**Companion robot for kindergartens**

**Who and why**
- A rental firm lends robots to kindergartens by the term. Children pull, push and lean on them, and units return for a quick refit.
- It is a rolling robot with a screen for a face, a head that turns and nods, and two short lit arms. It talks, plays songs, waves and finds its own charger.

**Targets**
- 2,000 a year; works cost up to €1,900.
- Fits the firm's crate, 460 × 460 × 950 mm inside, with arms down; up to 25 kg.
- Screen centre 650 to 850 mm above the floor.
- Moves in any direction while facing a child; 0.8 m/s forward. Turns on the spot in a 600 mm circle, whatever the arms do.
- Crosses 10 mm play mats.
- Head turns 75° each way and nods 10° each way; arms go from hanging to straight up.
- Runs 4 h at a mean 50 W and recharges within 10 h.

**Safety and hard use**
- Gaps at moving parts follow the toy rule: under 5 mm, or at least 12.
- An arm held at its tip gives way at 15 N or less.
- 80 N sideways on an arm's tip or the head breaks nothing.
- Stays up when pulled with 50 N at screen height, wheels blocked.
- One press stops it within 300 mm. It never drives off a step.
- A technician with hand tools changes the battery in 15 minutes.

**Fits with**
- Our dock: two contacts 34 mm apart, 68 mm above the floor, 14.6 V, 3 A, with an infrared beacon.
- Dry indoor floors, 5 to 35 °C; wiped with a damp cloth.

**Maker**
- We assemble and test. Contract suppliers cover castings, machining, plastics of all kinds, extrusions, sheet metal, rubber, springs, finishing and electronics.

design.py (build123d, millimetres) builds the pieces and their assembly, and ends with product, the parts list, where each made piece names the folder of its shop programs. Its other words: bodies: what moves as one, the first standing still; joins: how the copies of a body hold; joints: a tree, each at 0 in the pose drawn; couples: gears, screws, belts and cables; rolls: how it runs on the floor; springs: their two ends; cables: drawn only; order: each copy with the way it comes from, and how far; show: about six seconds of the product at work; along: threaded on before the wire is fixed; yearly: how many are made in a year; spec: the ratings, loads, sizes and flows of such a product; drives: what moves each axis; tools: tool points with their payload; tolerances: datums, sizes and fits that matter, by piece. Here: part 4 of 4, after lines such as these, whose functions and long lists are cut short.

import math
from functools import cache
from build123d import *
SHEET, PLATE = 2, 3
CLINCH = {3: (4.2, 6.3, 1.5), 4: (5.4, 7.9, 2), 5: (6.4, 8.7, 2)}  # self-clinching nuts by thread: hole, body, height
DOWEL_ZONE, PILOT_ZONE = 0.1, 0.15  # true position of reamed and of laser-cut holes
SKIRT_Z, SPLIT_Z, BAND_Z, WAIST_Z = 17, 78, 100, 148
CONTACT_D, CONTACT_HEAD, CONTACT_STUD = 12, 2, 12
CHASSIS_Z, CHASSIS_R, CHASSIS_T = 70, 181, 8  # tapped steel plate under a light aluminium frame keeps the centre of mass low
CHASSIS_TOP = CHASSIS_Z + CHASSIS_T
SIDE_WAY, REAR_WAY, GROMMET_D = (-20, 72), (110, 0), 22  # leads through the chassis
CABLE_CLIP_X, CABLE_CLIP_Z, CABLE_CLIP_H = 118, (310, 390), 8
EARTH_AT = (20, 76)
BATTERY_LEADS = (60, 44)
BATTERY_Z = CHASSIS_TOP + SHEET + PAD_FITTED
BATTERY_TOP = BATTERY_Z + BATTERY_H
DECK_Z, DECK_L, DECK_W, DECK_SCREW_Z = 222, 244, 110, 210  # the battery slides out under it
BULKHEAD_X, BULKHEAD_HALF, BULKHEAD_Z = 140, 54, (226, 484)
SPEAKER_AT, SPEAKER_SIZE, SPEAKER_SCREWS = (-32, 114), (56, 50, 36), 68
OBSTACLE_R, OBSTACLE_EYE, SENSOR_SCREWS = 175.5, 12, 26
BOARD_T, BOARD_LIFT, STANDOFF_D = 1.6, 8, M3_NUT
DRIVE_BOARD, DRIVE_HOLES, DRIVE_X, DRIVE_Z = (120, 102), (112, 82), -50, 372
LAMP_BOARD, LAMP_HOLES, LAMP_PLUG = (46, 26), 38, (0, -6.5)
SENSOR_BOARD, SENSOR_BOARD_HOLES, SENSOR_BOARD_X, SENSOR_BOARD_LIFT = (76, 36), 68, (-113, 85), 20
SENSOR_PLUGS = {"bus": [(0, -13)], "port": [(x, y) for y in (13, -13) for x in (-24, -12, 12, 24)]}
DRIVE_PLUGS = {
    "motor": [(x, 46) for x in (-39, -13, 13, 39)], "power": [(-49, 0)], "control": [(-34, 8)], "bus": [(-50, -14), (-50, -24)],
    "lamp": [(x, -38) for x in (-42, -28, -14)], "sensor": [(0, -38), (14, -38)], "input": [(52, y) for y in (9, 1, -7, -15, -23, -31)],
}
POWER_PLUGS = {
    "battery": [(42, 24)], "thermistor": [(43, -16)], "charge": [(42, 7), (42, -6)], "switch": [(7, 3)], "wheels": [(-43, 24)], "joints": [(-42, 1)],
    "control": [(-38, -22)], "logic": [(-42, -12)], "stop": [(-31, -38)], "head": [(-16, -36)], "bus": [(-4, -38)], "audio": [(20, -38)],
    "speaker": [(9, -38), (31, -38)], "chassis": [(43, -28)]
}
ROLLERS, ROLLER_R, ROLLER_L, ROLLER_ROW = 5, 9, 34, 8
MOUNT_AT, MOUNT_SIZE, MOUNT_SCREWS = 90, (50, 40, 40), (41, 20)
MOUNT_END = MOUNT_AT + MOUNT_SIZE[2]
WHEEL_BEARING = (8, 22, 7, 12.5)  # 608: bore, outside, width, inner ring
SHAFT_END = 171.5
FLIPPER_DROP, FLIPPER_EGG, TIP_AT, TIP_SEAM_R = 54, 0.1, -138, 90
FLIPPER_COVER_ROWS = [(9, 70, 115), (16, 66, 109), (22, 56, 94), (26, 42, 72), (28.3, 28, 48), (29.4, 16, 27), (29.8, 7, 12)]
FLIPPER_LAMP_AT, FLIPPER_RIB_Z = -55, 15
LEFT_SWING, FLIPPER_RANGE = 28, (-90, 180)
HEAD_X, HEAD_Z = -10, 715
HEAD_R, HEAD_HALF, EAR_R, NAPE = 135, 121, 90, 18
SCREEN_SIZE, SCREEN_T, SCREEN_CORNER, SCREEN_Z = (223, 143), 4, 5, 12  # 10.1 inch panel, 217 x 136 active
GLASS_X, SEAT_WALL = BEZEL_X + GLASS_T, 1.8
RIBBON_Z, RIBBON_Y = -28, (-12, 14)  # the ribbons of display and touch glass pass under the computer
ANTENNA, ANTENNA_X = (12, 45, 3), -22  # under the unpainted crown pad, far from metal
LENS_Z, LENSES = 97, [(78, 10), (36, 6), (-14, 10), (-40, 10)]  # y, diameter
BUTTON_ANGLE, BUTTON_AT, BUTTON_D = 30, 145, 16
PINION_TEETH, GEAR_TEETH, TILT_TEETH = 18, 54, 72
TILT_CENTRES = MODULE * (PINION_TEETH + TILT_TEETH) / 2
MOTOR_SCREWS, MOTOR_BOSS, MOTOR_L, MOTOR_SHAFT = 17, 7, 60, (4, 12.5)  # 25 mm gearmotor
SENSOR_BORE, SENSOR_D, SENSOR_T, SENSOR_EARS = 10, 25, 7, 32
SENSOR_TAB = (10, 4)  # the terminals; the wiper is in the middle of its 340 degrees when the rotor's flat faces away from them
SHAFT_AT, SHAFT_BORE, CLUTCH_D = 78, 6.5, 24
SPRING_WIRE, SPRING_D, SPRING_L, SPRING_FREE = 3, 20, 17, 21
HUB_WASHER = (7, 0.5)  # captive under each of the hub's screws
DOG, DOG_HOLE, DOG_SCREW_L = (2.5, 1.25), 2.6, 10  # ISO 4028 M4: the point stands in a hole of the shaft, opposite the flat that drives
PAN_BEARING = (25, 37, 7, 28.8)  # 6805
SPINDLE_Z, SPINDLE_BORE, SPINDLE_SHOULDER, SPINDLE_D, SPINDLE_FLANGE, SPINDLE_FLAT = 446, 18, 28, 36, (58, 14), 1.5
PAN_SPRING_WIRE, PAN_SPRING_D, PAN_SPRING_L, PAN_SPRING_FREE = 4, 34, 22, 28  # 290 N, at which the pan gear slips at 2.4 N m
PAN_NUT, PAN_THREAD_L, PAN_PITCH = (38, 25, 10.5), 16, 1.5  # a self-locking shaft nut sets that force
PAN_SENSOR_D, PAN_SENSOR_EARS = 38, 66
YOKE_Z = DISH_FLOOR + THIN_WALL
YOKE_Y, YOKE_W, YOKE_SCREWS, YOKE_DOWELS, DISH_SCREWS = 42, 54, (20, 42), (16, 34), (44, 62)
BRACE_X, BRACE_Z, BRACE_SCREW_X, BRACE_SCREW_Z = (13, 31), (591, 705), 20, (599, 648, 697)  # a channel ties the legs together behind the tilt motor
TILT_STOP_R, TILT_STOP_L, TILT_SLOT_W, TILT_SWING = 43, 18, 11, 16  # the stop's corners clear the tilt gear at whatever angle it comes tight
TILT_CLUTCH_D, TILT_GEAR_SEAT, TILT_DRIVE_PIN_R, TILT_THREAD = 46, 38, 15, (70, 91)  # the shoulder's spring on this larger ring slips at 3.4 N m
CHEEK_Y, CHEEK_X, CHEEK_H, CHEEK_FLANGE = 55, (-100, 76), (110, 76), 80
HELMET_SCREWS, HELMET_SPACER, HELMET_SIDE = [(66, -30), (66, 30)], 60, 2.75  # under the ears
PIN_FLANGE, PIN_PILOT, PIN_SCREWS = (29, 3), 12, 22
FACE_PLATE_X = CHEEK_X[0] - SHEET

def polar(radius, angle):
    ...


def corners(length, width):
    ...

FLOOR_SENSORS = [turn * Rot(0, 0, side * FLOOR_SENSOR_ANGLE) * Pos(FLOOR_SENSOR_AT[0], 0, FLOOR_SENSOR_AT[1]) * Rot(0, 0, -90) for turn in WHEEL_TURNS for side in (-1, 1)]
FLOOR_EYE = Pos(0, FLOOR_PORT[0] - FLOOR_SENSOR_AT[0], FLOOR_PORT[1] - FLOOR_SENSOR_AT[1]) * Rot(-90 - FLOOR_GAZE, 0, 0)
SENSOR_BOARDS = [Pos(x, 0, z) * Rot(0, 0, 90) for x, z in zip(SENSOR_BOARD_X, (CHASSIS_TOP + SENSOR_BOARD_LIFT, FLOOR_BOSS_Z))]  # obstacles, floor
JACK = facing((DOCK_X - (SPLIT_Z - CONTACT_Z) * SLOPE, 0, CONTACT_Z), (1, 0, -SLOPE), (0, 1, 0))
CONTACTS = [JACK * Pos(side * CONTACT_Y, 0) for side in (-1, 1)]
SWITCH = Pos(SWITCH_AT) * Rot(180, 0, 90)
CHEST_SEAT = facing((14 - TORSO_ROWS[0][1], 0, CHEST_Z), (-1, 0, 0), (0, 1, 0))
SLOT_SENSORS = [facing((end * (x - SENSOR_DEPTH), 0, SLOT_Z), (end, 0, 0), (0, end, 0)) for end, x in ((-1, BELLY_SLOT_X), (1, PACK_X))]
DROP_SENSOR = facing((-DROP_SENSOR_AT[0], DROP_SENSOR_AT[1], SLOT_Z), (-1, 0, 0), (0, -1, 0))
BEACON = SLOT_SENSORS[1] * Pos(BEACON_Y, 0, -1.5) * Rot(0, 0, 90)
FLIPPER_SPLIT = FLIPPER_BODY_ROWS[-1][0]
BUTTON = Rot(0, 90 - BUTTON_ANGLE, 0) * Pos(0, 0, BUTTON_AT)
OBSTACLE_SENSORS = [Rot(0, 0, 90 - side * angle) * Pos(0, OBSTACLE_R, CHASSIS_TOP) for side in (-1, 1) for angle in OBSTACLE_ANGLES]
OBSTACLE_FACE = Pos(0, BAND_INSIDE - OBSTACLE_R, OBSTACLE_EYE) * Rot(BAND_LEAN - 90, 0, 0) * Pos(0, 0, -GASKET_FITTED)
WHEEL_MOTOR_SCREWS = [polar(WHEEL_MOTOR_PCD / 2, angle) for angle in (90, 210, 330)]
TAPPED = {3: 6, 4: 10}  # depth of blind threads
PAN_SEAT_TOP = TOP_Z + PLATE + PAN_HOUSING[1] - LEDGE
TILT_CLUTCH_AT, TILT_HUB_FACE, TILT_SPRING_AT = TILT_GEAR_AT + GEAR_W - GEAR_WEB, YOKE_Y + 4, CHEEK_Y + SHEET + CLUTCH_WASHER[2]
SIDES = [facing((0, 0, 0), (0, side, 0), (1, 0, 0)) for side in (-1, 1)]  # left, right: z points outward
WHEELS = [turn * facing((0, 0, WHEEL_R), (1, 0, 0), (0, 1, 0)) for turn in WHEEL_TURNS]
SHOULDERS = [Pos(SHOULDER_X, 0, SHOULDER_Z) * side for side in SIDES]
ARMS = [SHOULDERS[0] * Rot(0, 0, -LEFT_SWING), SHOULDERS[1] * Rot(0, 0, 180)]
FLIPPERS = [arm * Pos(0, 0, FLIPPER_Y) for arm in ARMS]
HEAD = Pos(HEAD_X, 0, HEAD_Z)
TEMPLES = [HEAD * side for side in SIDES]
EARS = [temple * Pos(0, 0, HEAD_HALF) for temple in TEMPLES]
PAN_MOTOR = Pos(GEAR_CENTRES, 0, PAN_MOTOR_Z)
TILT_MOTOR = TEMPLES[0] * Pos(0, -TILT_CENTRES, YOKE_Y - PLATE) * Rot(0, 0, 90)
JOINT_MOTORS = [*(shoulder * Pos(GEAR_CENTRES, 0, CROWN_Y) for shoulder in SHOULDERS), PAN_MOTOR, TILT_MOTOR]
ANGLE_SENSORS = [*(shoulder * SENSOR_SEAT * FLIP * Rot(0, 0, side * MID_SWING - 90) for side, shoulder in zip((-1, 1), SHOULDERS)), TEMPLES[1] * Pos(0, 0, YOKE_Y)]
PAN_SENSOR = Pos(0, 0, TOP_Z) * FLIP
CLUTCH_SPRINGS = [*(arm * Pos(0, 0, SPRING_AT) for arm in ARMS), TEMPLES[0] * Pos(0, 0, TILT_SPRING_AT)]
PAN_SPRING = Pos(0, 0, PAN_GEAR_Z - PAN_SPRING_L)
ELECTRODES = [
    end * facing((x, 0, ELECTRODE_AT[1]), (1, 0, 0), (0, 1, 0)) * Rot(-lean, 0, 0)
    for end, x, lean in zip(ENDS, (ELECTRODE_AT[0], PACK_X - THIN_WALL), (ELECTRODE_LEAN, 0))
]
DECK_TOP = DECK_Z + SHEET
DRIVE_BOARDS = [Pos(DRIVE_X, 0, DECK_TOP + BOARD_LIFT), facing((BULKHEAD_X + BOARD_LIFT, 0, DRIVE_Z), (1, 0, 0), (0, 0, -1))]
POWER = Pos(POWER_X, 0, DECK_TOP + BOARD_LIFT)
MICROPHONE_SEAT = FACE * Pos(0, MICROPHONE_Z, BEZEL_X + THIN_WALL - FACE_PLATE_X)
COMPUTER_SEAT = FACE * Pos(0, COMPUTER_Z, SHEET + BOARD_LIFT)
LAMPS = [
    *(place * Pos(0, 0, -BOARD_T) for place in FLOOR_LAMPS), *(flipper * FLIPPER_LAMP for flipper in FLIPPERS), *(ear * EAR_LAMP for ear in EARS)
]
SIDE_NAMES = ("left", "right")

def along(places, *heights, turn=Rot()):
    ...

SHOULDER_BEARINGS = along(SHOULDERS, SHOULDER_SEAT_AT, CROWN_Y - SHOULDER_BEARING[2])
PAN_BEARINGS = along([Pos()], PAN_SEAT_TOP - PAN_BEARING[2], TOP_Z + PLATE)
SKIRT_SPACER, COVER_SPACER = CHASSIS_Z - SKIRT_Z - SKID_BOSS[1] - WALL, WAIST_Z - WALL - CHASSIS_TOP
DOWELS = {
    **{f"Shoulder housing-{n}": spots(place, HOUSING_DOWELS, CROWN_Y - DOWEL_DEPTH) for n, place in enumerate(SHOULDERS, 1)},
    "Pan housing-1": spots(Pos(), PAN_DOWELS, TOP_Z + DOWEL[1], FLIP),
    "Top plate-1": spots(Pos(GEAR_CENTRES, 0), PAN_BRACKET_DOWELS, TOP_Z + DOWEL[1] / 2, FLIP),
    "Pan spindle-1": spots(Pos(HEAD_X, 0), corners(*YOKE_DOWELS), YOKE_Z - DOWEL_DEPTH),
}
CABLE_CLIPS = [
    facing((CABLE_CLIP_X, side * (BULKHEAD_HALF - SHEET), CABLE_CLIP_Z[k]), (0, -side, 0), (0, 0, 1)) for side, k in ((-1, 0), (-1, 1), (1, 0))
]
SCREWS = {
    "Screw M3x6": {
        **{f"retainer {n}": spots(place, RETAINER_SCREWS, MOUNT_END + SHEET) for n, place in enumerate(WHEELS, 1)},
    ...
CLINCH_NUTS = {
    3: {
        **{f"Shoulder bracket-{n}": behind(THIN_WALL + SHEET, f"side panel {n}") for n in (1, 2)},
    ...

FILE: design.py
# ---------------------------------------------------------------- Order of assembly

ABOVE, BELOW, FRONT, REAR = [0, 0, 1], [0, 0, -1], [-1, 0, 0], [1, 0, 0]


def named(piece, *numbers):
    return [f"{piece}-{n}" for n in numbers]


def spot(place, x=0, y=0, z=0):
    return [round(v, 3) for v in (place * Pos(x, y, z)).position]


def way(place, x=0, y=0, z=1):
    return [round(v, 6) for v in (place * Pos(x, y, z)).position - place.position]


def put(names, direction, travel=40):
    return {"put": [names] if isinstance(names, str) else names, "from": direction, "travel": travel}


def group(name, first, *steps):
    return {"group": name, "steps": [{"put": [first]}, *steps]}


def screwed(*jobs):
    """The screws of these jobs, each with its place."""
    found = {}
    for kind, uses in SCREWS.items():
        places = [(job, place) for job, places in uses.items() for place in places]
        found |= {f"{kind}-{n}": place for n, (job, place) in enumerate(places, 1) if job in jobs}
    return found


def fasten(job, travel=12):
    places = screwed(job)
    return put(list(places), way(next(iter(places.values()))), travel)


def nuts_in(sheet):
    """The clinch nuts of a sheet, each with its place."""
    found = {}
    for size, sheets in CLINCH_NUTS.items():
        places = [(name, place) for name, places in sheets.items() for place in places]
        found |= {f"Clinch nut M{size}-{n}": place for n, (name, place) in enumerate(places, 1) if name == sheet}
    return found


def clinch(sheet):
    sides = {}
    for name, place in nuts_in(sheet).items():
        sides.setdefault(tuple(way(place)), []).append(name)
    return [put(names, list(side), 4) for side, names in sides.items()]


def fitted(name, sheet, *steps):
    """A sheet that gets its nuts, and more, on the bench."""
    return group(name, sheet, *clinch(sheet), *steps)


def dowels_in(piece):
    hosts = [host for host, places in DOWELS.items() for _ in places]
    return [f"Dowel-{n}" for n, host in enumerate(hosts, 1) if host == piece]


def pin(piece):
    return put(dowels_in(piece), way(DOWELS[piece][0]), 15)


def clutch_steps(n):
    out = way(CLUTCH_SPRINGS[n - 1])
    return [put(name, out, 60) for name in (f"Clutch washer-{n}", f"Clutch spring-{n}", *named("Clutch nut", 2 * n - 1, 2 * n))]


def rings(bearing, n):
    return [f"{bearing} bearing outer ring-{n}", f"{bearing} bearing inner ring-{n}"]


def motor(kind, n):
    return [f"{kind} gearmotor-{n}", f"{kind} gearmotor shaft-{n}"]


def rollers(n):
    return named("Omni wheel roller", *range(2 * ROLLERS * (n - 1) + 1, 2 * ROLLERS * n + 1))


def obstacle_steps(n):
    out = way(OBSTACLE_SENSORS[n - 1] * OBSTACLE_FACE)
    return [group(f"obstacle sensor {n}", f"Obstacle sensor-{n}", put(f"Sensor gasket-{n}", out, 10)), put(f"@obstacle sensor {n}", ABOVE)]


def wheel_steps(n):
    out, back = way(WHEELS[n - 1]), way(WHEELS[n - 1], z=-1)
    return [
        group(f"axle {n}", f"Wheel axle-{n}", put(rings("Inboard", n), back), put(rings("Wheel", n), out, 60)),
        group(
            f"wheel unit {n}", f"Wheel mount-{n}", put(f"@axle {n}", out), put(motor("Wheel", n), back), fasten(f"wheel motor {n}", 50),
            put(f"Axle set screw-{n}", BELOW, 20),
            put(f"Bearing retainer-{n}", out, 50), fasten(f"retainer {n}"), put([f"Omni wheel-{n}", *rollers(n)], out, 50),
            put(f"Wheel washer-{n}", out), put(f"Wheel nut-{n}", out),
        ),
        put(f"@wheel unit {n}", BELOW), fasten(f"wheel mount {n}", 50),
    ]


def shoulder_steps(n):
    out, back = way(SHOULDERS[n - 1]), way(SHOULDERS[n - 1], z=-1)
    return [
        # The shaft goes through the bracket into the outer bearing, whose inner ring stands on a tube; for the other bearing its collar stands on the anvil
        fitted(
            f"shoulder shaft {n}", f"Shoulder bracket-{n}", put(rings("Shoulder", 2 * n), back), put(f"Shoulder shaft-{n}", out),
            put(f"Shoulder spacer-{n}", back), put(rings("Shoulder", 2 * n - 1), back), put(f"Shoulder circlip-{n}", back, 12),
        ),
        # The ram bears on the bracket, so that only outer rings and spacer carry the force into the housing
        group(
            f"shoulder {n}", f"Shoulder housing-{n}", pin(f"Shoulder housing-{n}"), put(f"@shoulder shaft {n}", out), fasten(f"shoulder housing {n}"),
            put([f"Angle sensor-{n}", f"Angle sensor rotor-{n}"], back), fasten(f"angle sensor {n}"), put(motor("Joint", n), back),
            fasten(f"joint motor {n}"), put(f"Pinion-{n}", out),
            put(f"Clutch gear-{n}", out, 60), *clutch_steps(n),
        ),
        put(f"@shoulder {n}", out), fasten(f"shoulder bracket {n}"),
    ]


def panel_steps(n):
    return [put(f"{SIDE_NAMES[n - 1].title()} side panel-1", way(SHOULDERS[n - 1]), 70), fasten(f"side panel {n}", 55)]


def cheek_steps(n, *pivot):
    out = way(TEMPLES[n - 1])
    return [fitted(f"cheek {n}", f"Head cheek-{n}", *pivot, put(named("Helmet spacer", 2 * n - 1, 2 * n), out)), put(f"@cheek {n}", out)]


def ear_steps(n):
    out = way(EARS[n - 1])
    return [
        put(f"Ear disc-{n}", out, 80), fasten(f"ear {n}", 80), put(f"Lamp board-{n + 5}", out), fasten(f"lamp {n + 5}", 25),
        group(f"ear trim {n}", f"Light ring-{n}", put(f"Ear cap-{n}", out)), put(f"@ear trim {n}", out),
    ]


def flipper_steps(n):
    out, back = way(ARMS[n - 1]), way(ARMS[n - 1], z=-1)
    return [
        group(f"hub {n}", f"Flipper hub-{n}", put(f"Hub stop pin-{n}", back)),
        group(
            f"flipper {n}", f"Flipper body-{n}", put(f"@hub {n}", back), fasten(f"hub {n}", 35), put(f"Lamp board-{n + 3}", out),
            fasten(f"lamp {n + 3}"),
            put(f"Flipper lamp cover-{n}", out), put(f"Flipper tip-{n}", out), fasten(f"flipper {n}", 20),
        ),
        put(f"@flipper {n}", out), put(f"Hub set screw-{n}", way(ARMS[n - 1], 0, 1, 0), 14),
    ]


LEFT, RIGHT = (way(side) for side in SIDES)
ORDER = [
    {"put": ["Chassis-1"]}, put(named("Grommet", 1, 2, 3), ABOVE), fasten("earth"),
    *(step for n in range(1, 9) for step in obstacle_steps(n)), fasten("obstacle sensors"),
    put(named("Board spacer", 1, 2), ABOVE), put(named("Cover spacer", 1, 2, 3, 4), ABOVE), put("Sensor board-1", ABOVE, 80), fasten("obstacle board"),
    put(named("Skirt spacer", *range(1, 7)), BELOW),
    put("Battery tray-1", ABOVE, 80), fasten("tray"), put("Battery pad-1", ABOVE, 80),
    *(step for n in (1, 2, 3, 4) for step in (fitted(f"post {n}", f"Frame post-{n}"), put(f"@post {n}", ABOVE, 100))), fasten("post feet"),
    # Wheel units and speakers are changed from below, with only skids and skirt off
    *wheel_steps(1), *wheel_steps(2), *wheel_steps(3), put(named("Speaker", 1, 2), BELOW, 60), fasten("speakers"),
    group(
        "skirt", "Skirt-1", put("Charge socket-1", way(JACK)), put("Socket nut-1", way(JACK, z=-1), 15),
        put(named("Charging contact", 1, 2), way(JACK)),
        put(named("Contact nut", 1, 3), way(JACK, z=-1), 15), put(named("Contact nut", 2, 4), way(JACK, z=-1), 15),  # the lead's ring lug lies between each pair
        put("Power switch-1", BELOW), put(named("Lamp board", 1, 2, 3), ABOVE, 60), fasten("floor lamps"),
        *(put(f"Floor sensor-{n}", way(place * FLOOR_EYE, z=-1)) for n, place in enumerate(FLOOR_SENSORS, 1)), fasten("floor sensors"),
        put("Sensor board-2", ABOVE, 60), fasten("floor board"),
    ),
    put("@skirt", BELOW, 90), put(["Front skid-1", *named("Skid", 1, 2)], BELOW), fasten("skids"),
    put("Sensor window band-1", ABOVE),  # its lean squeezes the gaskets as it comes down
    put("Base cover-1", ABOVE, 440), fasten("base cover"),
    group("deck", "Deck-1", put(named("Standoff", *range(1, 9)), BELOW), put(["Drive board-1", "Power board-1"], ABOVE), fasten("deck")),
    put("@deck", ABOVE, 320), fasten("deck 1"), fasten("deck 2"),
    group("spindle", "Pan spindle-1", put("Stop pin-3", FRONT), pin("Pan spindle-1"), put("Cable bush-1", ABOVE), put("Cable bush-2", BELOW)),
    group("top plate", "Top plate-1", pin("Top plate-1")),
    group("pan drive", "Pan motor bracket-1", put(motor("Joint", 3), BELOW), fasten("joint motor 3"), put("Pinion-3", ABOVE)),
    # The spindle is pressed into the upper bearing while a tube can still back its inner ring; a sleeve then presses on both rings of the lower one
    group(
        "pan unit", "Pan housing-1", put(named("Stop pin", 1, 2), ABOVE), pin("Pan housing-1"), put(rings("Pan", 1), BELOW), put("@spindle", ABOVE, 100),
        put("Pan spacer-1", BELOW, 100), put(rings("Pan", 2), BELOW, 80), put("Pan circlip-1", BELOW, 60),
        put("@top plate", BELOW, 70), fasten("pan housing"), put(["Pan sensor-1", "Pan sensor rotor-1"], BELOW, 60), fasten("pan sensor"),
        *(
            put(name, BELOW, 60)
            for name in ("Pan circlip-2", "Friction plate-1", "Pan gear-1", "Friction plate-2", "Pan spring-1", "Friction plate-3", "Pan nut-1")
        ),
        put("@pan drive", BELOW), fasten("pan bracket"),
    ),
    put("@pan unit", ABOVE, 100), fasten("top plate"),
    *shoulder_steps(1), *shoulder_steps(2),
    put("Bulkhead-1", FRONT), fasten("bulkhead 1"),
    *panel_steps(1), *panel_steps(2),
    group(
        "belly", "Belly shell-1", put(["Presence sensor-1", "Range sensor-1", "Drop sensor-1", "Touch electrode-1"], REAR, 180), fasten("belly sensors"),
        put("Slot window-1", FRONT)
    ),
    put("@belly", FRONT, 200), fasten("belly"),
    put("Collar-1", ABOVE, 100), fasten("collar", 75),
    fitted("left leg", "Yoke leg-1", put(rings("Tilt", 1), LEFT), put("Tilt stop-1", LEFT)),
    fitted(
        "right leg", "Yoke leg-2", put(rings("Tilt", 2), RIGHT), put("Tilt stop-2", RIGHT), put(["Angle sensor-3", "Angle sensor rotor-3"], RIGHT),
        fasten("angle sensor 3")
    ),
    # The dish lies loose while each leg finds its own dowels, and is then drawn up to their feet
    put("Neck dish-1", ABOVE), put("@left leg", ABOVE), put("@right leg", ABOVE), fasten("yoke"), fasten("dish"),
    {"put": motor("Joint", 4), "path": [[0, 15, 0], [60, 0, 0]]}, fasten("joint motor 4"), put("Pinion-4", LEFT),
    fitted("brace", "Yoke brace-1", put("Edging-5", ABOVE, 10)), put("@brace", REAR, 30), fasten("brace 1"), fasten("brace 2"),
    group("tilt hub", "Tilt clutch hub-1", put("Drive pin-1", LEFT), put("Tilt gear-1", LEFT, 60)),
    *cheek_steps(1, put("@tilt hub", RIGHT, 60), *clutch_steps(3)), *cheek_steps(2, put("Tilt pin-1", RIGHT), fasten("tilt pin")),
    put(named("Tilt clip", 1, 2), ABOVE, 15),
    # The face comes off as one unit; ears and helmet hide its four screws
    fitted(
        "face plate", "Face plate-1", put(named("Standoff", 13, 14, 15, 16), FRONT), put("Computer-1", REAR), fasten("computer"),
        put("Camera bar-1", FRONT), fasten("camera")
    ),
    group("screen", "Face glass-1", put("Display-1", REAR)),
    # The screen goes in first; its ribbons come through the face plate's window and are plugged in from the open rear
    group(
        "face", "Hood-1", put("Crown pad-1", BELOW), put("Antenna-1", BELOW), put("Microphone array-1", REAR, 120),
        put("Display tape-1", FRONT), put("@screen", FRONT), put("@face plate", REAR, 120), fasten("hood"),
    ),
    {"put": ["@face"], "path": [[-15, 0, 0], [-15, 0, 27], [-110, 0, 0]]}, fasten("face plate"),
    group("helmet", "Helmet-1", put("Stop button-1", way(BUTTON)), put("Button nut-1", way(BUTTON, z=-1))),
    {"put": ["@helmet"], "path": [[25, 0, 0], [0, 0, 28], [130, 0, 0]]}, fasten("helmet 1"), fasten("helmet 2"),
    *ear_steps(1), *ear_steps(2),
    *flipper_steps(1), *flipper_steps(2),
    # The back closes last, and opens first for service
    fitted(
        "rear bulkhead", "Bulkhead-2", put(named("Standoff", 9, 10, 11, 12), FRONT, 50), put(named("Edging", 1, 2), RIGHT, 10),
        put(named("Edging", 3, 4), LEFT, 10), put(named("Cable clip", 1, 2), RIGHT, 10), put("Cable clip-3", LEFT, 10),
        put("Drive board-2", REAR), fasten("torso board"),
    ),
    put("@rear bulkhead", REAR), fasten("bulkhead 2"),
    # The battery goes in and out under deck and bulkhead, with every board left in place
    {"put": ["Battery-1"], "path": [[0, 0, WAIST_Z + 4 - BATTERY_Z], [300, 0, 0]]}, put("Battery bar-1", REAR, 260), fasten("battery bar"),
    put("Back shell-1", REAR, 200), fasten("back", 45),
    group("pack", "Pack cover-1", put(["Range sensor-2", "Beacon receiver-1", "Touch electrode-2"], FRONT), fasten("pack sensors")),
    put("@pack", REAR), fasten("pack cover", 30), put("Slot window-2", REAR),
]

# ---------------------------------------------------------------- Wiring


def lead(diameter, *route):
    """A cable through points on the frame; after the name of a body, the points lie on that body."""
    body, stations = "frame", []
    for item in route:
        if isinstance(item, str):
            body = item
        else:
            stations.append((body, Vector(item)))
    runs = [(b - a).normalized() for (_, a), (_, b) in zip(stations, stations[1:])]
    headings = [runs[0], *((a + b).normalized() for a, b in zip(runs, runs[1:])), runs[-1]]
    return {
        "d": diameter, "finish": "black rubber",
        "through": [[body, [round(v, 1) for v in point], [round(v, 2) for v in heading]] for (body, point), heading in zip(stations, headings)]
    }


def plug(board, at, rise):
    return [spot(board, *at, BOARD_T), spot(board, *at, rise)]


def base_plug(kind, n=0):
    return plug(DRIVE_BOARDS[0], DRIVE_PLUGS[kind][n], 30)


def power_plug(kind, n=0):
    return plug(POWER, POWER_PLUGS[kind][n], 34)


def sensor_plug(board, kind, n=0):
    return plug(SENSOR_BOARDS[board], SENSOR_PLUGS[kind][n], 14)


def torso_plug(kind, n, y, z):
    """Out of the plug, round the board's edge and in through the bulkhead's window at (y, z)."""
    return [
        *plug(DRIVE_BOARDS[1], DRIVE_PLUGS[kind][n], 18), (BULKHEAD_X + 19, y, z + math.copysign(7, DRIVE_Z - z)), (BULKHEAD_X, y, z),
        (BULKHEAD_X - 20, y, z)
    ]


def lamp_plug(n):
    return [spot(LAMPS[n - 1], 0, -22, 4), spot(LAMPS[n - 1], *LAMP_PLUG, 4)]


def sensor_tab(place, diameter=SENSOR_D):
    return [spot(place, 0, diameter / 2 + SENSOR_TAB[1] + out, SENSOR_T / 2 + out / 3) for out in (10, 0)]


def battery_lead(side):
    """Over the deck's rear edge and the battery bar's flange."""
    x, y = BATTERY_LEADS[0], side * BATTERY_LEADS[1]
    return [(130, side * 16, 262), (130, side * 16, 215), (100, side * 28, 194), (x + 4, y, 176), (x, y, BATTERY_TOP)]


def over_deck(x, y):
    """Over the deck's edge and down beside the battery."""
    return [(x, math.copysign(DECK_W / 2, y), DECK_TOP + 42), *((x, y, z) for z in (DECK_TOP + 20, 180, 130))]


def side_way(side, x, y):
    """On through the grommet at this side."""
    x, y = SIDE_WAY[0] + x, side * (SIDE_WAY[1] + y)
    return [*over_deck(x, y), (x, y, CHASSIS_TOP + 12), (x, y, CHASSIS_Z - 8)]


def rear_way(side, lane, angle):
    """On round the rear post, and through the rear grommet at this angle round its middle."""
    (u, v), z = polar(5.5, angle), 100 + 5 * lane
    return [
        *over_deck(30 + 6 * lane, side * 78), (60 + 3 * lane, side * 86, z + 6), (100, side * 84, z + 6), (130, side * 55, z + 6), (124, side * 20, z + 6),
        *((REAR_WAY[0] + u, REAR_WAY[1] + v, z) for z in (CHASSIS_TOP + 10, CHASSIS_TOP, CHASSIS_Z - 4))
    ]


def clipped(y, z, *clips):
    return [spot(CABLE_CLIPS[n - 1], x, y, CABLE_CLIP_H + z) for n in clips for x in (-14, 0, 14)]


def spindle_way(x, y):
    """Each lead has a small plug of its own, which passes the bushes beside the leads that are already there."""
    return [(x, y, SPINDLE_Z - 25), "neck", (x, y, SPINDLE_Z), (x, y, YOKE_Z), (x, y, YOKE_Z + 25)]


def brace_way(y):
    """On between tilt motor and yoke brace."""
    return [(HEAD_X + BRACE_SCREW_X + 1, y, z) for z in (HEAD_Z - TILT_CENTRES - 20, BRACE_Z[1] - 10)]


def flipper_leads(n):
    """Motor, angle sensor and lamp. The lamp lead's JST SH plug passes through the shaft."""
    side, body, shoulder, flipper = 2 * n - 1, f"{SIDE_NAMES[n]} flipper", SHOULDERS[n], FLIPPERS[n]
    return [
        lead(4, *torso_plug("motor", n, side * 24, 445), (50, side * 36, 450), (22, side * 38, 470), spot(JOINT_MOTORS[n], z=-MOTOR_L)),
        lead(3, *torso_plug("input", n, side * 24, 298), (0, side * 56, 400), (-4, side * 58, 470), (-3, side * 64, 494), *sensor_tab(ANGLE_SENSORS[n])),
        lead(
            3, *torso_plug("lamp", n, side * 16, 445), (40, side * 26, 432), (-14, side * 30, 448), spot(shoulder, z=55), body,
            spot(shoulder, z=SHAFT_AT), spot(shoulder, z=SHAFT_END),
            spot(flipper, z=8), spot(flipper, 0, -12, FLIPPER_RIB_Z + 4.5), *lamp_plug(n + 4),
        ),
    ]


def obstacle_lead(n):
    side, k = (-1, 1)[n // 4], n % 4
    port = ((1, 0, 5, 4), (2, 3, 6, 7))[n // 4][k]
    way_round = [*[(-131, side * 44, 116 + 3 * k)] * (k > 0), *[(-110, side * 92, 114 + 3 * k)] * (k > 1), *[(-68, side * 128, 118)] * (k > 2)]
    return lead(3, *sensor_plug(0, "port", port), *way_round, *(spot(OBSTACLE_SENSORS[n], 0, y, OBSTACLE_EYE + z) for y, z in ((-24, 23), (-7, 16), (-2, 7))))


def floor_lead(n, port, *way_round):
    """The leads to the front pass under the wheel motors."""
    return lead(3, *sensor_plug(1, "port", port), *way_round, *(spot(FLOOR_SENSORS[n], 0, y, 7) for y in (-20, -6)))


def computer_plug(x, y):
    return ["head", spot(COMPUTER_SEAT, x, y, BOARD_T + 6), spot(COMPUTER_SEAT, x, y, 24)]


def in_head(*points):
    return [spot(HEAD, *point) for point in points]


def ear_lead(n, *in_spindle):
    side, ear = 2 * n - 1, EARS[n]
    return lead(
        2.5, *torso_plug("lamp", 2, side * 4, 455), (70, side * 6, 410), (16, side * 6, 398), *spindle_way(*in_spindle), *brace_way(side * 16),
        (16, side * 17, 718), "head", *in_head((50, side * 45, 4), (48, side * 68, 0)), spot(ear, 20, 0, -24), spot(ear, 21, 0, -9), spot(ear, 13, 0, 1),
        lamp_plug(n + 6)[1],
    )


CABLES = [
    # Supply; the battery's two leads unplug at the pack
    lead(7, *power_plug("battery"), (120, 20, 278), *battery_lead(1)),
    lead(2, *power_plug("thermistor"), (120, -16, 274), *battery_lead(-1)),
    lead(4, *power_plug("switch"), *rear_way(-1, 0, 300), (128, -8, 57), (150, -4, 64), spot(SWITCH, z=-17)),
    lead(4, *power_plug("charge", 1), *rear_way(1, 0, 60), (130, 12, 56), (156, 12, 63), (176, 4, 64), spot(JACK, 0, -2, -13)),
    *(
        lead(2.5, *power_plug("charge", 0), *rear_way(side, 1, angle), (130, side * 22, 54), spot(place, z=-28, y=-8), spot(place, z=-CONTACT_STUD))
        for side, angle, place in zip((-1, 1), (240, 0), CONTACTS)
    ),
    lead(7, *power_plug("wheels"), (0, 20, 292), (-80, 6, 292), *base_plug("power")[::-1]),
    lead(4, *power_plug("control"), (0, -16, 282), (-66, 2, 280), *base_plug("control")[::-1]),
    lead(4, *power_plug("joints"), (60, -20, 284), (104, -38, 282), *clipped(0, 3, 1, 2), (106, -24, 436), *torso_plug("power", 0, 0, 447)[::-1]),
    lead(2.5, *power_plug("logic"), (60, -28, 280), (104, -43, 278), *clipped(-3.5, 0.5, 1, 2), (102, -20, 430), *torso_plug("control", 0, 7, 440)[::-1]),
    lead(2, *power_plug("chassis"), (70, 10, 290), *over_deck(EARTH_AT[0] - 8, 76), (EARTH_AT[0] - 8, 76, 90), (EARTH_AT[0] - 3, EARTH_AT[1], CHASSIS_TOP + 1)),
    # CAN bus
    lead(3, *power_plug("bus"), (104, -44, 274), *clipped(-1.5, -3, 1, 2), (110, -32, 434), *torso_plug("bus", 0, -8, 445)[::-1]),
    lead(3, *base_plug("bus", 0), (-70, -26, 288), (104, -42, 286), *clipped(2.5, -2, 1, 2), (108, -34, 442), *torso_plug("bus", 1, -8, 452)[::-1]),
    # Wheels, floor lamps, floor sensors, obstacle sensors, speakers
    lead(5, *base_plug("motor", 0), (-60, 44, 278), *side_way(1, -5, -3), (-26, 45, 48), spot(WHEELS[0], -15, 0, MOUNT_AT - 74)),
    lead(5, *base_plug("motor", 1), (-40, 0, 274), *side_way(-1, 4, -3), (-15, -45, 48), spot(WHEELS[1], -15, 0, MOUNT_AT - 74)),
    lead(5, *base_plug("motor", 2), *side_way(1, 4, -3), (-15, 45, 48), spot(WHEELS[2], 15, 0, MOUNT_AT - 74)),
    lead(3, *base_plug("lamp", 0), (-60, -46, 274), *side_way(-1, -5, -2), (-60, -80, 40), *lamp_plug(1)),
    lead(3, *base_plug("lamp", 1), (-20, -42, 280), *rear_way(-1, 2, 180), (112, -20, 52), (122, -42, 38), *lamp_plug(2)),
    lead(3, *base_plug("lamp", 2), (-40, 10, 286), *side_way(1, 3, 5), (-22, 118, 40), *lamp_plug(3)),
    lead(3, *base_plug("sensor", 1), (0, 0, 300), *rear_way(1, 2, 120), *sensor_plug(1, "bus")[::-1]),
    floor_lead(0, 2, (58, 22, 42), (44, 30, 25), (8, 52, 25), (-60, 84, 40)), floor_lead(1, 1, (58, -22, 42), (44, -30, 25), (8, -52, 25), (-70, -62, 46)),
    floor_lead(2, 0, (62, -38, 44), (52, -48, 25), (16, -72, 25)), floor_lead(3, 4, (108, -48, 52)),
    floor_lead(4, 7, (108, 48, 52)), floor_lead(5, 3, (62, 38, 44), (51, 46, 26), (14, 68, 26), (1, 100, 42)),
    lead(3, *base_plug("sensor", 0), *over_deck(-50, -78), (-70, -86, 122), (-100, -84, 128), (-107, -50, 126), (-103, -12, 116), *sensor_plug(0, "bus")[::-1]),
    *(obstacle_lead(n) for n in range(len(OBSTACLE_SENSORS))),
    *(
        lead(3, *power_plug("speaker", n), (50, side * 30, 278), *over_deck(22, side * 68), (15, side * 100, 100), (SPEAKER_AT[0] + SPEAKER_SIZE[0] / 2, side * 104, 92))
        for n, side in enumerate((-1, 1))
    ),
    # Torso sensors, shoulders and pan
    lead(3, *torso_plug("sensor", 0, -9, 298), (0, -4, 315), (-125, 0, 292), (-156, 0, 276), spot(SLOT_SENSORS[0], 0, 6, 3)),
    lead(3, *plug(DRIVE_BOARDS[1], DRIVE_PLUGS["sensor"][1], 16), (179, -32, 335), (181, -10, 285), (182, 0, 268), spot(SLOT_SENSORS[1], 0, 6, 3)),

    lead(3, *base_plug("input", 0), (-30, 22, 302), (-125, 20, 282), (-148, 24, 274), (-152, 36, 264), spot(DROP_SENSOR, 0, 7.5, 2)),
    lead(3, *base_plug("input", 1), (30, 10, 300), (120, 18, 288), (146, 18, 290), (162, 18, 308), (178, 20, 308), (180, 16, 270), spot(BEACON, 4, 6, 3)),
    lead(3, *torso_plug("input", 4, -3, 298), (0, 0, 350), spot(CHEST_SEAT, z=-35), spot(CHEST_SEAT, z=-8)),
    lead(1.5, *torso_plug("input", 5, -17, 298), (0, -12, 335), spot(ELECTRODES[0], z=-40), spot(ELECTRODES[0], z=-0.5)),
    lead(1.5, *plug(DRIVE_BOARDS[1], DRIVE_PLUGS["input"][5], 16), spot(ELECTRODES[1], z=-12), spot(ELECTRODES[1], z=-0.5)),
    *flipper_leads(0), *flipper_leads(1),
    lead(4, *torso_plug("motor", 3, 10, 298), (45, 0, 370), spot(PAN_MOTOR, z=-MOTOR_L)),
    lead(3, *torso_plug("input", 3, 3, 292), (-2, -44, 400), (-4, -46, 480), *sensor_tab(PAN_SENSOR, PAN_SENSOR_D)),
    # Through the neck: tilt motor, tilt sensor, the computer's 12 V and CAN, the speaker pairs, the stop loop, the ear lamps
    lead(
        4, *torso_plug("motor", 2, 8, 445), (70, 14, 400), (15, 10, 392), *spindle_way(-1.5, 4.5), (-12, 32, 640), (HEAD_X, 33, 662),
        spot(TILT_MOTOR, z=-MOTOR_L)
    ),
    lead(
        3, *torso_plug("input", 2, 3, 300), (10, -4, 380), *spindle_way(-1, 0), (-34, 22, 634), (-44, 42, 654), (-26, 48, 674),
        *sensor_tab(ANGLE_SENSORS[2])
    ),
    lead(
        5, *power_plug("head"), (100, 30, 282), *clipped(0, 2.5, 3), (70, 28, 350), (10, 0, 385), *spindle_way(4.5, 0), *brace_way(0), (-10, -6, 724), "head",
        *in_head((-48, -36, 32)), *computer_plug(-38, 10)[:0:-1]
    ),
    lead(
        3.5, *power_plug("audio"), (104, 34, 276), *clipped(2.5, -2.5, 3), (70, 22, 346), (0, -8, 385), *spindle_way(-3.5, -3.5), *brace_way(-8), (-10, -16, 714),
        "head", *in_head((-48, -36, 12)), *computer_plug(-38, -10)[:0:-1]
    ),
    lead(
        3, *power_plug("stop"), (96, 36, 288), *clipped(-2, -3, 3), (70, 36, 350), (8, -6, 380), *spindle_way(1, -5.3), *brace_way(8), (16, 6, 722), "head",
        *in_head((52, 0, 30)), spot(HEAD * BUTTON, z=-45), spot(HEAD * BUTTON, z=-22)
    ),
    ear_lead(0, -5.5, 0.5), ear_lead(1, 2.8, 5),
    # Head
    lead(3, *computer_plug(-10, 34), *in_head((-66, -10, 76), (-90, -10, 78), (-103, -10, 80), (-105, -10, LENS_Z - 6))),
    lead(3, *computer_plug(20, 34), *in_head((-66, 20, 90)), *plug(MICROPHONE_SEAT, (20, 0), 20)[::-1]),
    lead(1.2, *computer_plug(38, 10), *in_head((-48, 32, 60), (-32, 6, 104), (ANTENNA_X, 0, HEAD_R - 4.6))),
    *(
        lead(0.5, *computer_plug(y, -34), *in_head((-56, y, RIBBON_Z + 6), (-70, y, RIBBON_Z - 5), (FACE_PLATE_X, y, RIBBON_Z), (GLASS_X + SCREEN_T, y, RIBBON_Z)))
        for y in RIBBON_Y
    ),  # display and touch, each with a loop of slack
]

# ---------------------------------------------------------------- Product

WHITE, SILVER, OPAL, SMOKED = "white plastic", "#a4a8a9 paint", "translucent white plastic", "black plastic"
STEEL, ALUMINIUM, TURNING_STEEL = ("steel DC01", "zinc steel"), ("aluminium 6061-T6", "aluminium"), ("free-cutting steel 11SMnPb30", "blackened steel")
MADE = {
    ("ABS", WHITE): ["Base cover", "Belly shell", "Back shell", "Pack cover", "Helmet", "Crown pad", "Ear disc"],
    ("ABS", SILVER): ["Skirt", "Left side panel", "Right side panel", "Collar", "Neck dish", "Hood", "Ear cap", "Flipper body", "Flipper tip"],
    ("PC", OPAL): ["Light ring", "Flipper lamp cover"],
    ("PC", SMOKED): ["Sensor window band", "Slot window"],
    ("acetal (POM)", WHITE): ["Clutch gear", "Pan gear", "Tilt gear"],
    ("acetal (POM)", "black plastic"): ["Skid", "Front skid"],
    ("mild steel S235", "zinc steel"): ["Chassis", "Yoke leg"],
    STEEL: ["Battery tray", "Top plate", "Shoulder bracket", "Pan motor bracket", "Bearing retainer", "Friction plate"],
    ("aluminium 5052-H32", "aluminium"): ["Deck", "Frame post", "Bulkhead", "Battery bar", "Yoke brace", "Head cheek", "Face plate"],
    ALUMINIUM: ["Wheel mount", "Shoulder housing", "Shoulder spacer", "Flipper hub", "Pan housing", "Pan spacer", "Pan spindle", "Tilt clutch hub"],
    TURNING_STEEL: ["Wheel axle", "Shoulder shaft", "Tilt pin"],
    ("brass C360", "nickel"): ["Charging contact"],
    ("sintered steel", "steel"): ["Pinion"],
    ("spring steel", "steel"): ["Clutch spring", "Pan spring"],
    ("foam", "black foam"): ["Battery pad", "Display tape", "Sensor gasket"],
    ("FR4", "green plastic"): ["Drive board", "Power board", "Sensor board", "Lamp board"],
}
STANDARD = {
    "Screw M3x6": "ISO7045 M3x6", "Screw M3x10": "ISO7045 M3x10", "Screw M4x8": "ISO7380 M4x8", "Screw M4x10": "ISO7380 M4x10",
    "Screw M4x45": "ISO4762 M4x45", "Screw M5x8": "ISO7380 M5x8", "Screw M5x16": "ISO7380 M5x16", "Belly screw": "TAPPING 3.9x13",
    "Tapping screw": "TAPPING 2.9x9.5", **{f"Clinch nut M{size}": f"CLINCH M{size}" for size in CLINCH},
    "Axle set screw": "ISO4026 M4x4", "Wheel washer": "ISO7089 M6", "Wheel nut": "ISO7040 M6",
    "Clutch washer": "ISO7089 M12", "Clutch nut": "ISO4035 M12x1", "Tilt clip": "DIN6799 6",
    "Contact nut": "ISO4032 M4", "Socket nut": "ISO4035 M8x1", "Standoff": "STANDOFF M3x10", "Stop pin": "ISO2338 5x16",
    "Drive pin": "ISO2338 5x16", "Dowel": "ISO2338 4x10", "Hub stop pin": "ISO2338 8x16", "Power switch": "SWITCH rocker", "Charge socket": "JACK 5.5x2.1",
    **{
        f"{joint} bearing {ring} ring": f"BEARING {size}" for joint, size in (("Wheel", 608), ("Inboard", 6800), ("Shoulder", 6901), ("Pan", 6805))
        for ring in ("outer", "inner")
    },
}


def thread(diameter, start, end, at=(0, 0), male=False, pitch=None):
    return {"male": male, "d": diameter, "pitch": pitch or {3: 0.5, 4: 0.7}[diameter], "from": [*at, start], "to": [*at, end]}


def bought(name, grams, material, finish=None, **more):
    return {"bought": name, "grams": grams, "material": material, "finish": finish or material, **more}


def bought_spacer(length, size=4):
    return bought(
        f"hex spacer M{size} x {length}, male and female", round(0.027 * size**2 * length), "steel", "zinc steel",
        threads=[thread(size, 0, -6, male=True), thread(size, length, length - TAPPED[size])]
    )


WHEEL_MOTOR = "DC gear motor 37 mm, centre shaft, 12 V 25 W, 30:1, 150 rpm, 0.9 N m, suppressed, with Hall encoder"
JOINT_MOTOR = "DC gear motor 25 mm, 12 V 5 W, 150:1, 45 rpm, 0.55 N m, suppressed, with Hall encoder"
OMNI_WHEEL = "double-row omni wheel 100 mm, 8 mm flatted bore"
ANGLE_SENSOR = "hollow-shaft potentiometer 10 k, 340 degrees, 10 mm flatted bore"
PAN_ANGLE_SENSOR = "hollow-shaft potentiometer 10 k, 340 degrees, 25 mm flatted bore"
FLANGED_BEARING = "flanged ball bearing F688ZZ 8 x 16 x 5"
STOP_BUTTON = "latching push button 16 mm, two normally closed contacts, 24 V 2 A"
UNITS = {
    "Wheel gearmotor": bought(WHEEL_MOTOR, 300, "steel", threads=[thread(3, 0, -5, at) for at in WHEEL_MOTOR_SCREWS]),
    "Wheel gearmotor shaft": bought(WHEEL_MOTOR, 5, "steel"),
    "Joint gearmotor": bought(JOINT_MOTOR, 105, "steel", threads=[thread(3, 0, -5, (0, side * MOTOR_SCREWS / 2)) for side in (-1, 1)]),
    "Joint gearmotor shaft": bought(JOINT_MOTOR, 2, "steel"),
    "Omni wheel": bought(OMNI_WHEEL, 210, "aluminium"),
    "Omni wheel roller": bought(OMNI_WHEEL, 8, "rubber", "black rubber"),
    "Angle sensor": bought(ANGLE_SENSOR, 5, "PA6", "blue plastic"),
    "Angle sensor rotor": bought(ANGLE_SENSOR, 1, "acetal (POM)", WHITE),
    "Pan sensor": bought(PAN_ANGLE_SENSOR, 9, "PA6", "blue plastic"),
    "Pan sensor rotor": bought(PAN_ANGLE_SENSOR, 2, "acetal (POM)", WHITE),
    "Hub screw": bought("pan head screw with captive washer ISO 10644 M3 x 10", 0.9, "steel", "zinc steel", threads=[thread(3, 0, HUB_WASHER[1] - 10, male=True)]),
    "Hub set screw": bought("set screw ISO 4028 M4 x 10, short dog point", 0.7, "steel", "blackened steel", threads=[thread(4, 0, DOG[1] - DOG_SCREW_L, male=True)]),
    "Tilt bearing outer ring": bought(FLANGED_BEARING, 3, "steel"),
    "Tilt bearing inner ring": bought(FLANGED_BEARING, 1.5, "steel"),
    "Shoulder circlip": bought("circlip DIN 471 12 x 1", 0.5, "spring steel", "blackened steel", flexible=True),
    "Pan circlip": bought("circlip DIN 471 25 x 1.2", 1.9, "spring steel", "blackened steel", flexible=True),
    "Pan nut": bought("self-locking shaft nut GUK M25 x 1.5", 38, "steel", "zinc steel", threads=[thread(PAN_NUT[1], 0, PAN_NUT[2], pitch=PAN_PITCH)]),
    "Skirt spacer": bought_spacer(SKIRT_SPACER),
    "Cover spacer": bought_spacer(COVER_SPACER),
    "Board spacer": bought_spacer(SENSOR_BOARD_LIFT, 3),
    "Helmet spacer": bought_spacer(HELMET_SPACER),
    "Tilt stop": bought_spacer(TILT_STOP_L),
    "Grommet": bought("open rubber grommet for a 22 mm hole in 8 mm plate", 2, "rubber", "black rubber"),
    "Cable bush": bought("flanged nylon bush 16 x 18 x 8", 0.8, "PA6", WHITE),
    "Edging": bought("self-adhesive PVC edge trim for 2 mm sheet, cut to 44", 0.6, "PVC", "black plastic"),
    "Cable clip": bought("self-adhesive releasable cable clip 19 x 19, for a 12 mm bundle", 1.2, "PA6", WHITE),
    "Battery": bought("LiFePO4 battery pack 12.8 V 20 Ah with protection board, thermistor and handle", 2300, "PVC", "blue plastic"),
    "Speaker": bought("boxed loudspeaker 4 ohm 5 W", 110, "ABS", "black plastic"),
    "Obstacle sensor": bought("infrared obstacle sensor 3.3 V, I2C", 5, "ABS", "black plastic"),
    "Range sensor": bought("infrared time-of-flight range sensor 3.3 V, I2C", 3, "ABS", "black plastic"),
    "Floor sensor": bought("infrared time-of-flight cliff sensor 3.3 V, I2C, in a 30 degree housing", 3, "ABS", "black plastic"),
    "Drop sensor": bought("infrared triangulation distance sensor 3.3 V, 10 to 150 cm, analogue, in a 30 degree housing", 3, "ABS", "black plastic"),
    "Beacon receiver": bought("infrared dock beacon receiver 3.3 V, 38 kHz", 2, "ABS", "black plastic"),
    "Presence sensor": bought("PIR presence sensor 3.3 V with 15 mm lens", 5, "HDPE", "black plastic"),
    "Touch electrode": bought("self-adhesive copper foil touch electrode 70 x 40", 3, "copper"),
    "Computer": bought("Android computer board 12 V 10 W with wide-range input, heat sink, 40 mm fan, Wi-Fi, CAN and audio amplifier", 125, "FR4", "green plastic"),
    "Microphone array": bought("self-adhesive USB array of five microphones, 5 V", 6, "FR4", "light grey plastic"),
    "Camera bar": bought("USB depth and colour camera module 5 V 2 W", 25, "ABS", "black plastic"),
    "Antenna": bought("self-adhesive Wi-Fi antenna 45 x 12", 1, "PET", "black plastic"),
    "Display": bought("10.1 inch LCD panel 1280 x 800, 3 W", 190, "glass", "#f6e9e6 plastic"),
    "Face glass": bought("toughened touch glass 230 x 152 x 2", 175, "glass", "clear"),
    "Stop button": bought(STOP_BUTTON, 10, "PC", "light grey plastic", threads=[thread(BUTTON_D, 0, -12, male=True, pitch=1)]),
    "Button nut": bought("panel nut M16 x 1", 3, "brass", threads=[thread(BUTTON_D, 0, 3, pitch=1)]),
}


def hinge(name, on, place, moves=None, axis=None, **more):
    return {"name": name, "type": "hinge", "on": on, "moves": moves or name, "at": spot(place), "axis": axis or way(place), **more}


def spring(copy, body, place, length):
    return {"copy": copy, "from": [body, spot(place)], "to": [body, spot(place, z=length)]}


def true_position(datums, *axes, zone=DOWEL_ZONE):
    return {"general": "ISO 2768-mK", "datums": datums, "features": [{"at": at, "position": zone} for at in axes]}


def seated(bearing, n, housing, shaft):
    outer, inner = rings(bearing, n)
    return [[outer, housing, "press"], [inner, shaft, "press"]]


# Joint, its gear, the teeth of that, rated and peak torque, speed; in the order of the joint gearmotors
STAGES = [
    ("left flipper", "Clutch gear-1", GEAR_TEETH, 0.8, 1.5, 90),
    ("right flipper", "Clutch gear-2", GEAR_TEETH, 0.8, 1.5, 90),
    ("head pan", "Pan gear-1", GEAR_TEETH, 1, 2, 60),
    ("head tilt", "Tilt gear-1", TILT_TEETH, 2, 3, 30),
]
FLIPPER_PIECES = [
    "Shoulder shaft", "Shoulder circlip", "Angle sensor rotor", "Clutch gear", "Clutch washer", "Clutch spring", "Flipper hub", "Hub stop pin",
    "Hub set screw", "Flipper body", "Flipper lamp cover", "Flipper tip"
]
WHEEL_PIECES = [
    "Wheel axle", "Wheel gearmotor shaft", "Axle set screw", "Omni wheel", "Wheel washer", "Wheel nut", "Wheel bearing inner ring",
    "Inboard bearing inner ring"
]

product = {
    "name": "Kindergarten companion service robot",
    "yearly": 2000,
    "pieces": {
        **{
            name: {"folder": name.lower().replace(" ", "_"), "material": material, "finish": finish} for (material, finish), names in MADE.items()
            for name in names
        },
        **{name: {"bought": size} for name, size in STANDARD.items()},
        **UNITS,
    },
    "bodies": {
        "frame": ["Chassis-1"],
        # Each roller goes round with its wheel, and also spins freely on its own pin
        **{f"wheel {n}": [*(f"{piece}-{n}" for piece in WHEEL_PIECES), *rollers(n)] for n in (1, 2, 3)},
        # The clutch gear turns with its flipper by friction alone, and slips when the flipper is forced
        **{
            f"{side} flipper": [
                *(f"{piece}-{n}" for piece in FLIPPER_PIECES), *named("Clutch nut", 2 * n - 1, 2 * n),
                *named("Shoulder bearing inner ring", 2 * n - 1, 2 * n),
                f"Lamp board-{n + 3}", *screwed(f"hub {n}", f"flipper {n}", f"lamp {n + 3}"),
            ]
            for n, side in enumerate(SIDE_NAMES, 1)
        },
        # Pan gear and tilt gear likewise slip when the head is held or forced
        "neck": [
            "Pan spindle-1", "Stop pin-3", "Pan gear-1", "Pan spring-1", "Pan sensor rotor-1", "Neck dish-1", "Joint gearmotor-4", "Angle sensor-3",
            "Pan nut-1", *named("Pan circlip", 1, 2), *named("Friction plate", 1, 2, 3), *named("Cable bush", 1, 2), *dowels_in("Pan spindle-1"),
            *nuts_in("Yoke leg-1"), *nuts_in("Yoke leg-2"), "Yoke brace-1", *nuts_in("Yoke brace-1"), "Edging-5",
            *(name for piece in ("Pan bearing inner ring", "Yoke leg", "Tilt stop", "Tilt bearing outer ring") for name in named(piece, 1, 2)),
            *screwed("dish", "yoke", "brace 1", "brace 2", "joint motor 4", "angle sensor 3"),
        ],
        "head": [
            "Face plate-1", "Helmet-1", "Hood-1", "Crown pad-1", "Angle sensor rotor-3", "Computer-1", "Microphone array-1", "Camera bar-1",
            "Antenna-1", "Display tape-1", "Display-1", "Face glass-1", "Stop button-1", "Button nut-1",
            "Tilt pin-1", "Tilt clutch hub-1", "Drive pin-1", "Tilt gear-1", "Clutch washer-3", "Clutch spring-3", *named("Clutch nut", 5, 6),
            *(name for piece in ("Head cheek", "Tilt bearing inner ring", "Tilt clip", "Ear disc", "Light ring", "Ear cap") for name in named(piece, 1, 2)),
            *named("Lamp board", 6, 7), *named("Standoff", 13, 14, 15, 16),
            *named("Helmet spacer", 1, 2, 3, 4), *nuts_in("Head cheek-1"), *nuts_in("Head cheek-2"), *nuts_in("Face plate-1"),
            *screwed("tilt pin", "helmet 1", "helmet 2", "computer", "camera", "face plate", "hood", "ear 1", "ear 2", "lamp 6", "lamp 7"),
        ],
        **{f"{stage[0]} pinion": [f"Pinion-{n}", f"Joint gearmotor shaft-{n}"] for n, stage in enumerate(STAGES, 1)},
    },
    "joins": [
        # The bearing rings have transition fits, and shoulders, spacers, circlips and nuts locate them
        *(join for n in (1, 2, 3) for join in seated("Wheel", n, f"Wheel mount-{n}", f"Wheel axle-{n}")),
        *([f"Inboard bearing inner ring-{n}", f"Wheel axle-{n}", "press"] for n in (1, 2, 3)),  # the outer ring slides in the mount
        *(join for n in range(1, 5) for join in seated("Shoulder", n, f"Shoulder housing-{(n + 1) // 2}", f"Shoulder shaft-{(n + 1) // 2}")),
        *(join for n in (1, 2) for join in seated("Pan", n, "Pan housing-1", "Pan spindle-1")),
        *seated("Tilt", 1, "Yoke leg-1", "Tilt clutch hub-1"), *seated("Tilt", 2, "Yoke leg-2", "Tilt pin-1"),
        *([f"Pinion-{n}", f"Joint gearmotor shaft-{n}", "glue"] for n in range(1, 5)),
        # Standoffs and clinch nuts are clinched: the sheet flows into a groove in the shank
        *([f"Standoff-{n}", sheet, "press"] for n, sheet in enumerate(["Deck-1"] * 8 + ["Bulkhead-2"] * 4 + ["Face plate-1"] * 4, 1)),
        *([name, sheet, "press"] for sheet in CLINCH_NUTS[3] | CLINCH_NUTS[4] for name in nuts_in(sheet)),
        ["Stop pin-1", "Pan housing-1", "press"], ["Stop pin-2", "Pan housing-1", "press"], ["Stop pin-3", "Pan spindle-1", "press"],
        *([f"Hub stop pin-{n}", f"Flipper hub-{n}", "press"] for n in (1, 2)),
        *([name, piece, "press"] for piece in DOWELS for name in dowels_in(piece)), ["Drive pin-1", "Tilt clutch hub-1", "press"],
        *([name, "Pan spindle-1", "press"] for name in named("Cable bush", 1, 2)),
        ["Power switch-1", "Skirt-1", "snap"],
        *([name, "Chassis-1", "snap"] for name in named("Grommet", 1, 2, 3)),  # squeezed in until its groove takes the sheet
        *([f"Light ring-{n}", f"Ear disc-{n}", "snap"] for n in (1, 2)),
        *([f"Ear cap-{n}", f"Light ring-{n}", "glue"] for n in (1, 2)), ["Crown pad-1", "Hood-1", "glue"],
        # From here on glue is adhesive tape; the rear slot window peels off to bare two screws of the pack cover
        ["Battery pad-1", "Battery tray-1", "glue"], *([f"Sensor gasket-{n}", f"Obstacle sensor-{n}", "glue"] for n in range(1, 9)),
        ["Slot window-1", "Belly shell-1", "glue"], ["Slot window-2", "Pack cover-1", "glue"],
        ["Touch electrode-1", "Belly shell-1", "glue"], ["Touch electrode-2", "Pack cover-1", "glue"],
        ["Display tape-1", "Hood-1", "glue"], ["Face glass-1", "Display tape-1", "glue"], ["Display-1", "Face glass-1", "glue"],
        ["Antenna-1", "Crown pad-1", "glue"], ["Microphone array-1", "Hood-1", "glue"],
        *([name, "Bulkhead-2", "glue"] for name in named("Edging", 1, 2, 3, 4) + named("Cable clip", 1, 2, 3)), ["Edging-5", "Yoke brace-1", "glue"],
    ],
    "joints": [
        *(hinge(f"wheel {n}", "frame", place) for n, place in enumerate(along(WHEELS, MOUNT_END - WHEEL_BEARING[2]), 1)),
        # The ranges are the controller's; hard stops lie 5 degrees beyond them, 2 on the tilt
        hinge("left flipper", "frame", SHOULDER_BEARINGS[1], axis=RIGHT, range=[end - LEFT_SWING for end in FLIPPER_RANGE]),
        hinge("right flipper", "frame", SHOULDER_BEARINGS[3], axis=RIGHT, range=list(FLIPPER_RANGE)),
        hinge("head pan", "frame", PAN_BEARINGS[0], "neck", range=[-90, 90]),
        hinge("head tilt", "neck", HEAD, "head", RIGHT, range=[-15, 15]),
        hinge("left flipper pinion", "frame", JOINT_MOTORS[0], axis=RIGHT),
        hinge("right flipper pinion", "frame", JOINT_MOTORS[1], axis=RIGHT),
        hinge("head pan pinion", "frame", PAN_MOTOR),
        hinge("head tilt pinion", "neck", TILT_MOTOR, axis=RIGHT),
    ],
    "couples": [
        {"follows": f"{joint} pinion", "drive": joint, "ratio": -teeth / PINION_TEETH, "between": [f"Pinion-{n}", gear]}
        for n, (joint, gear, teeth, *_) in enumerate(STAGES, 1)
    ],
    "drives": [
        *({"joint": f"wheel {n}", "by": motor("Wheel", n), "rated": 0.9, "peak": 2.5, "speed": 900} for n in (1, 2, 3)),
        *(
            {"joint": joint, "by": motor("Joint", n), "rated": rated, "peak": peak, "speed": speed}
            for n, (joint, _, _, rated, peak, speed) in enumerate(STAGES, 1)
        ),
    ],
    "tools": [
        {"on": f"Flipper tip-{n}", "at": spot(flipper, 0, -FLIPPER_DROP - FLIPPER_COVER_ROWS[0][2], FLIPPER_SPLIT), "payload_kg": 0}
        for n, flipper in enumerate(FLIPPERS, 1)
    ],  # the flippers only gesture
    # The base drives in any direction and turns on the spot; only the way forward is listed
    "rolls": {"along": FRONT, "wheels": [[f"wheel {n}", *rollers(n)] for n in (1, 2, 3)]},
    "springs": [
        *(spring(f"Clutch spring-{n}", body, CLUTCH_SPRINGS[n - 1], SPRING_L) for n, body in enumerate(("left flipper", "right flipper", "head"), 1)),
        spring("Pan spring-1", "neck", PAN_SPRING, PAN_SPRING_L),
    ],
    "tolerances": {
        "Pan spindle": true_position(
            [[0, SPINDLE_D / 2, YOKE_Z], [PAN_BEARING[0] / 2, 0, PAN_SEAT_TOP - 1]], *([HEAD_X + x, y, YOKE_Z - 1] for x, y in corners(*YOKE_DOWELS))
        ),
        "Yoke leg": true_position([[0, -DISH_SCREWS[1] / 2, 0]], [*corners(*YOKE_DOWELS)[0], PLATE / 2]),
        "Head cheek": true_position([[-TILT_DRIVE_PIN_R, 0, CHEEK_Y]], [0, 0, CHEEK_Y + SHEET / 2], zone=PILOT_ZONE),
        "Tilt clutch hub": true_position(
            [[-TILT_DRIVE_PIN_R, 0, CHEEK_Y - 1]], [PIN_PILOT / 2, 0, CHEEK_Y + 1], [TILT_DRIVE_PIN_R, 0, TILT_CLUTCH_AT]
        ),
    },
    # Rails. Battery 12.8 V, through a shunt that counts its charge.
    # It is charged at 14.6 V 3 A from the dock contacts or the socket, each through a diode, then a charge switch and a 5 A fuse.
    # A guard that runs off the charger opens that switch over 14.8 V, with the pack under 0 or over 45 C, or on the controller's word.
    # Logic 12 V, 5 A fuse, through the power switch: computer (9 to 18 V) 1 A with fan, display, touch glass, cameras, microphones and speakers;
    # lamps 0.3 A; 3.3 V 0.5 A on each drive board.
    # Motor 12 V, 19.5 A peak, 20 A fuse, through a soft-start transistor and a 35 A relay that closes before it.
    # Each is held on through its own contact of the stop button, from a fused feed, so a wire that breaks or touches the frame stops the drives.
    # The controller must also arm them, anew after each stop, and a cord in the socket disarms them.
    # The same contact, through the control and logic leads, holds a brake relay on for each motor (0.13 A in all). Stopped, switched off or
    # unplugged, the windings are shorted: the robot stops in 250 from 0.9 m/s. There is no holding brake; on a 1:12 ramp it creeps at 0.1 m/s.
    # Base drive board, on XT60 plugs: three wheel motors (2 A, 5.5 A peak, a 6 A bridge each, ramped to 2 m/s2) with their encoders, floor lamps,
    # drop sensor and beacon receiver; floor and obstacle sensors, each on its own channel of a sensor board;
    # the power board's readings of battery, dock, socket, thermistor and stop circuit. Its gyroscope stops the wheels on a tilt.
    # At rest it reads the motors' currents and holds with 12 N at most, so that a pull rolls the robot along before a wheel lifts.
    # Torso drive board, 4 A fuse: four joint motors (0.5 A, limited to 0.74 A) with their encoders, four angle sensors, flipper and ear lamps,
    # slot, presence and touch sensors.
    # The two drive boards are one design, so the fourth motor plug and four input plugs of the base one stay empty;
    # only its control lead raises the current limit to 5.6 A.
    # On each board, plugs of one series and pin count have the same pin-out, so no lead fits where it would do harm.
    # Leads that start at the same plug are branches of one loom, and the plug housings are left out
    "cables": CABLES,
    "order": ORDER,
    "show": [
        {"light": True, "seconds": 0.4},
        {"move": {"roll": 250, "left flipper": -LEFT_SWING}, "seconds": 1},
        {"move": {"head pan": 60, "head tilt": -12, "left flipper": 90, "right flipper": 120}, "seconds": 1.4},
        {"move": {"head pan": 0, "head tilt": 15, "left flipper": 140, "right flipper": 30}, "seconds": 1},
        {"move": {"head pan": -50, "head tilt": -10, "left flipper": 50, "right flipper": 110}, "seconds": 1},
        {"move": {"roll": 0, "head pan": 0, "head tilt": 0, "left flipper": 0, "right flipper": 0}, "seconds": 1.3},
    ],
    "spec": {"size": [None, 436, 850], "grams": 19000, "volts": 12.8, "watts": 50, "run_hours": 4},  # mass and mean power are estimates
}
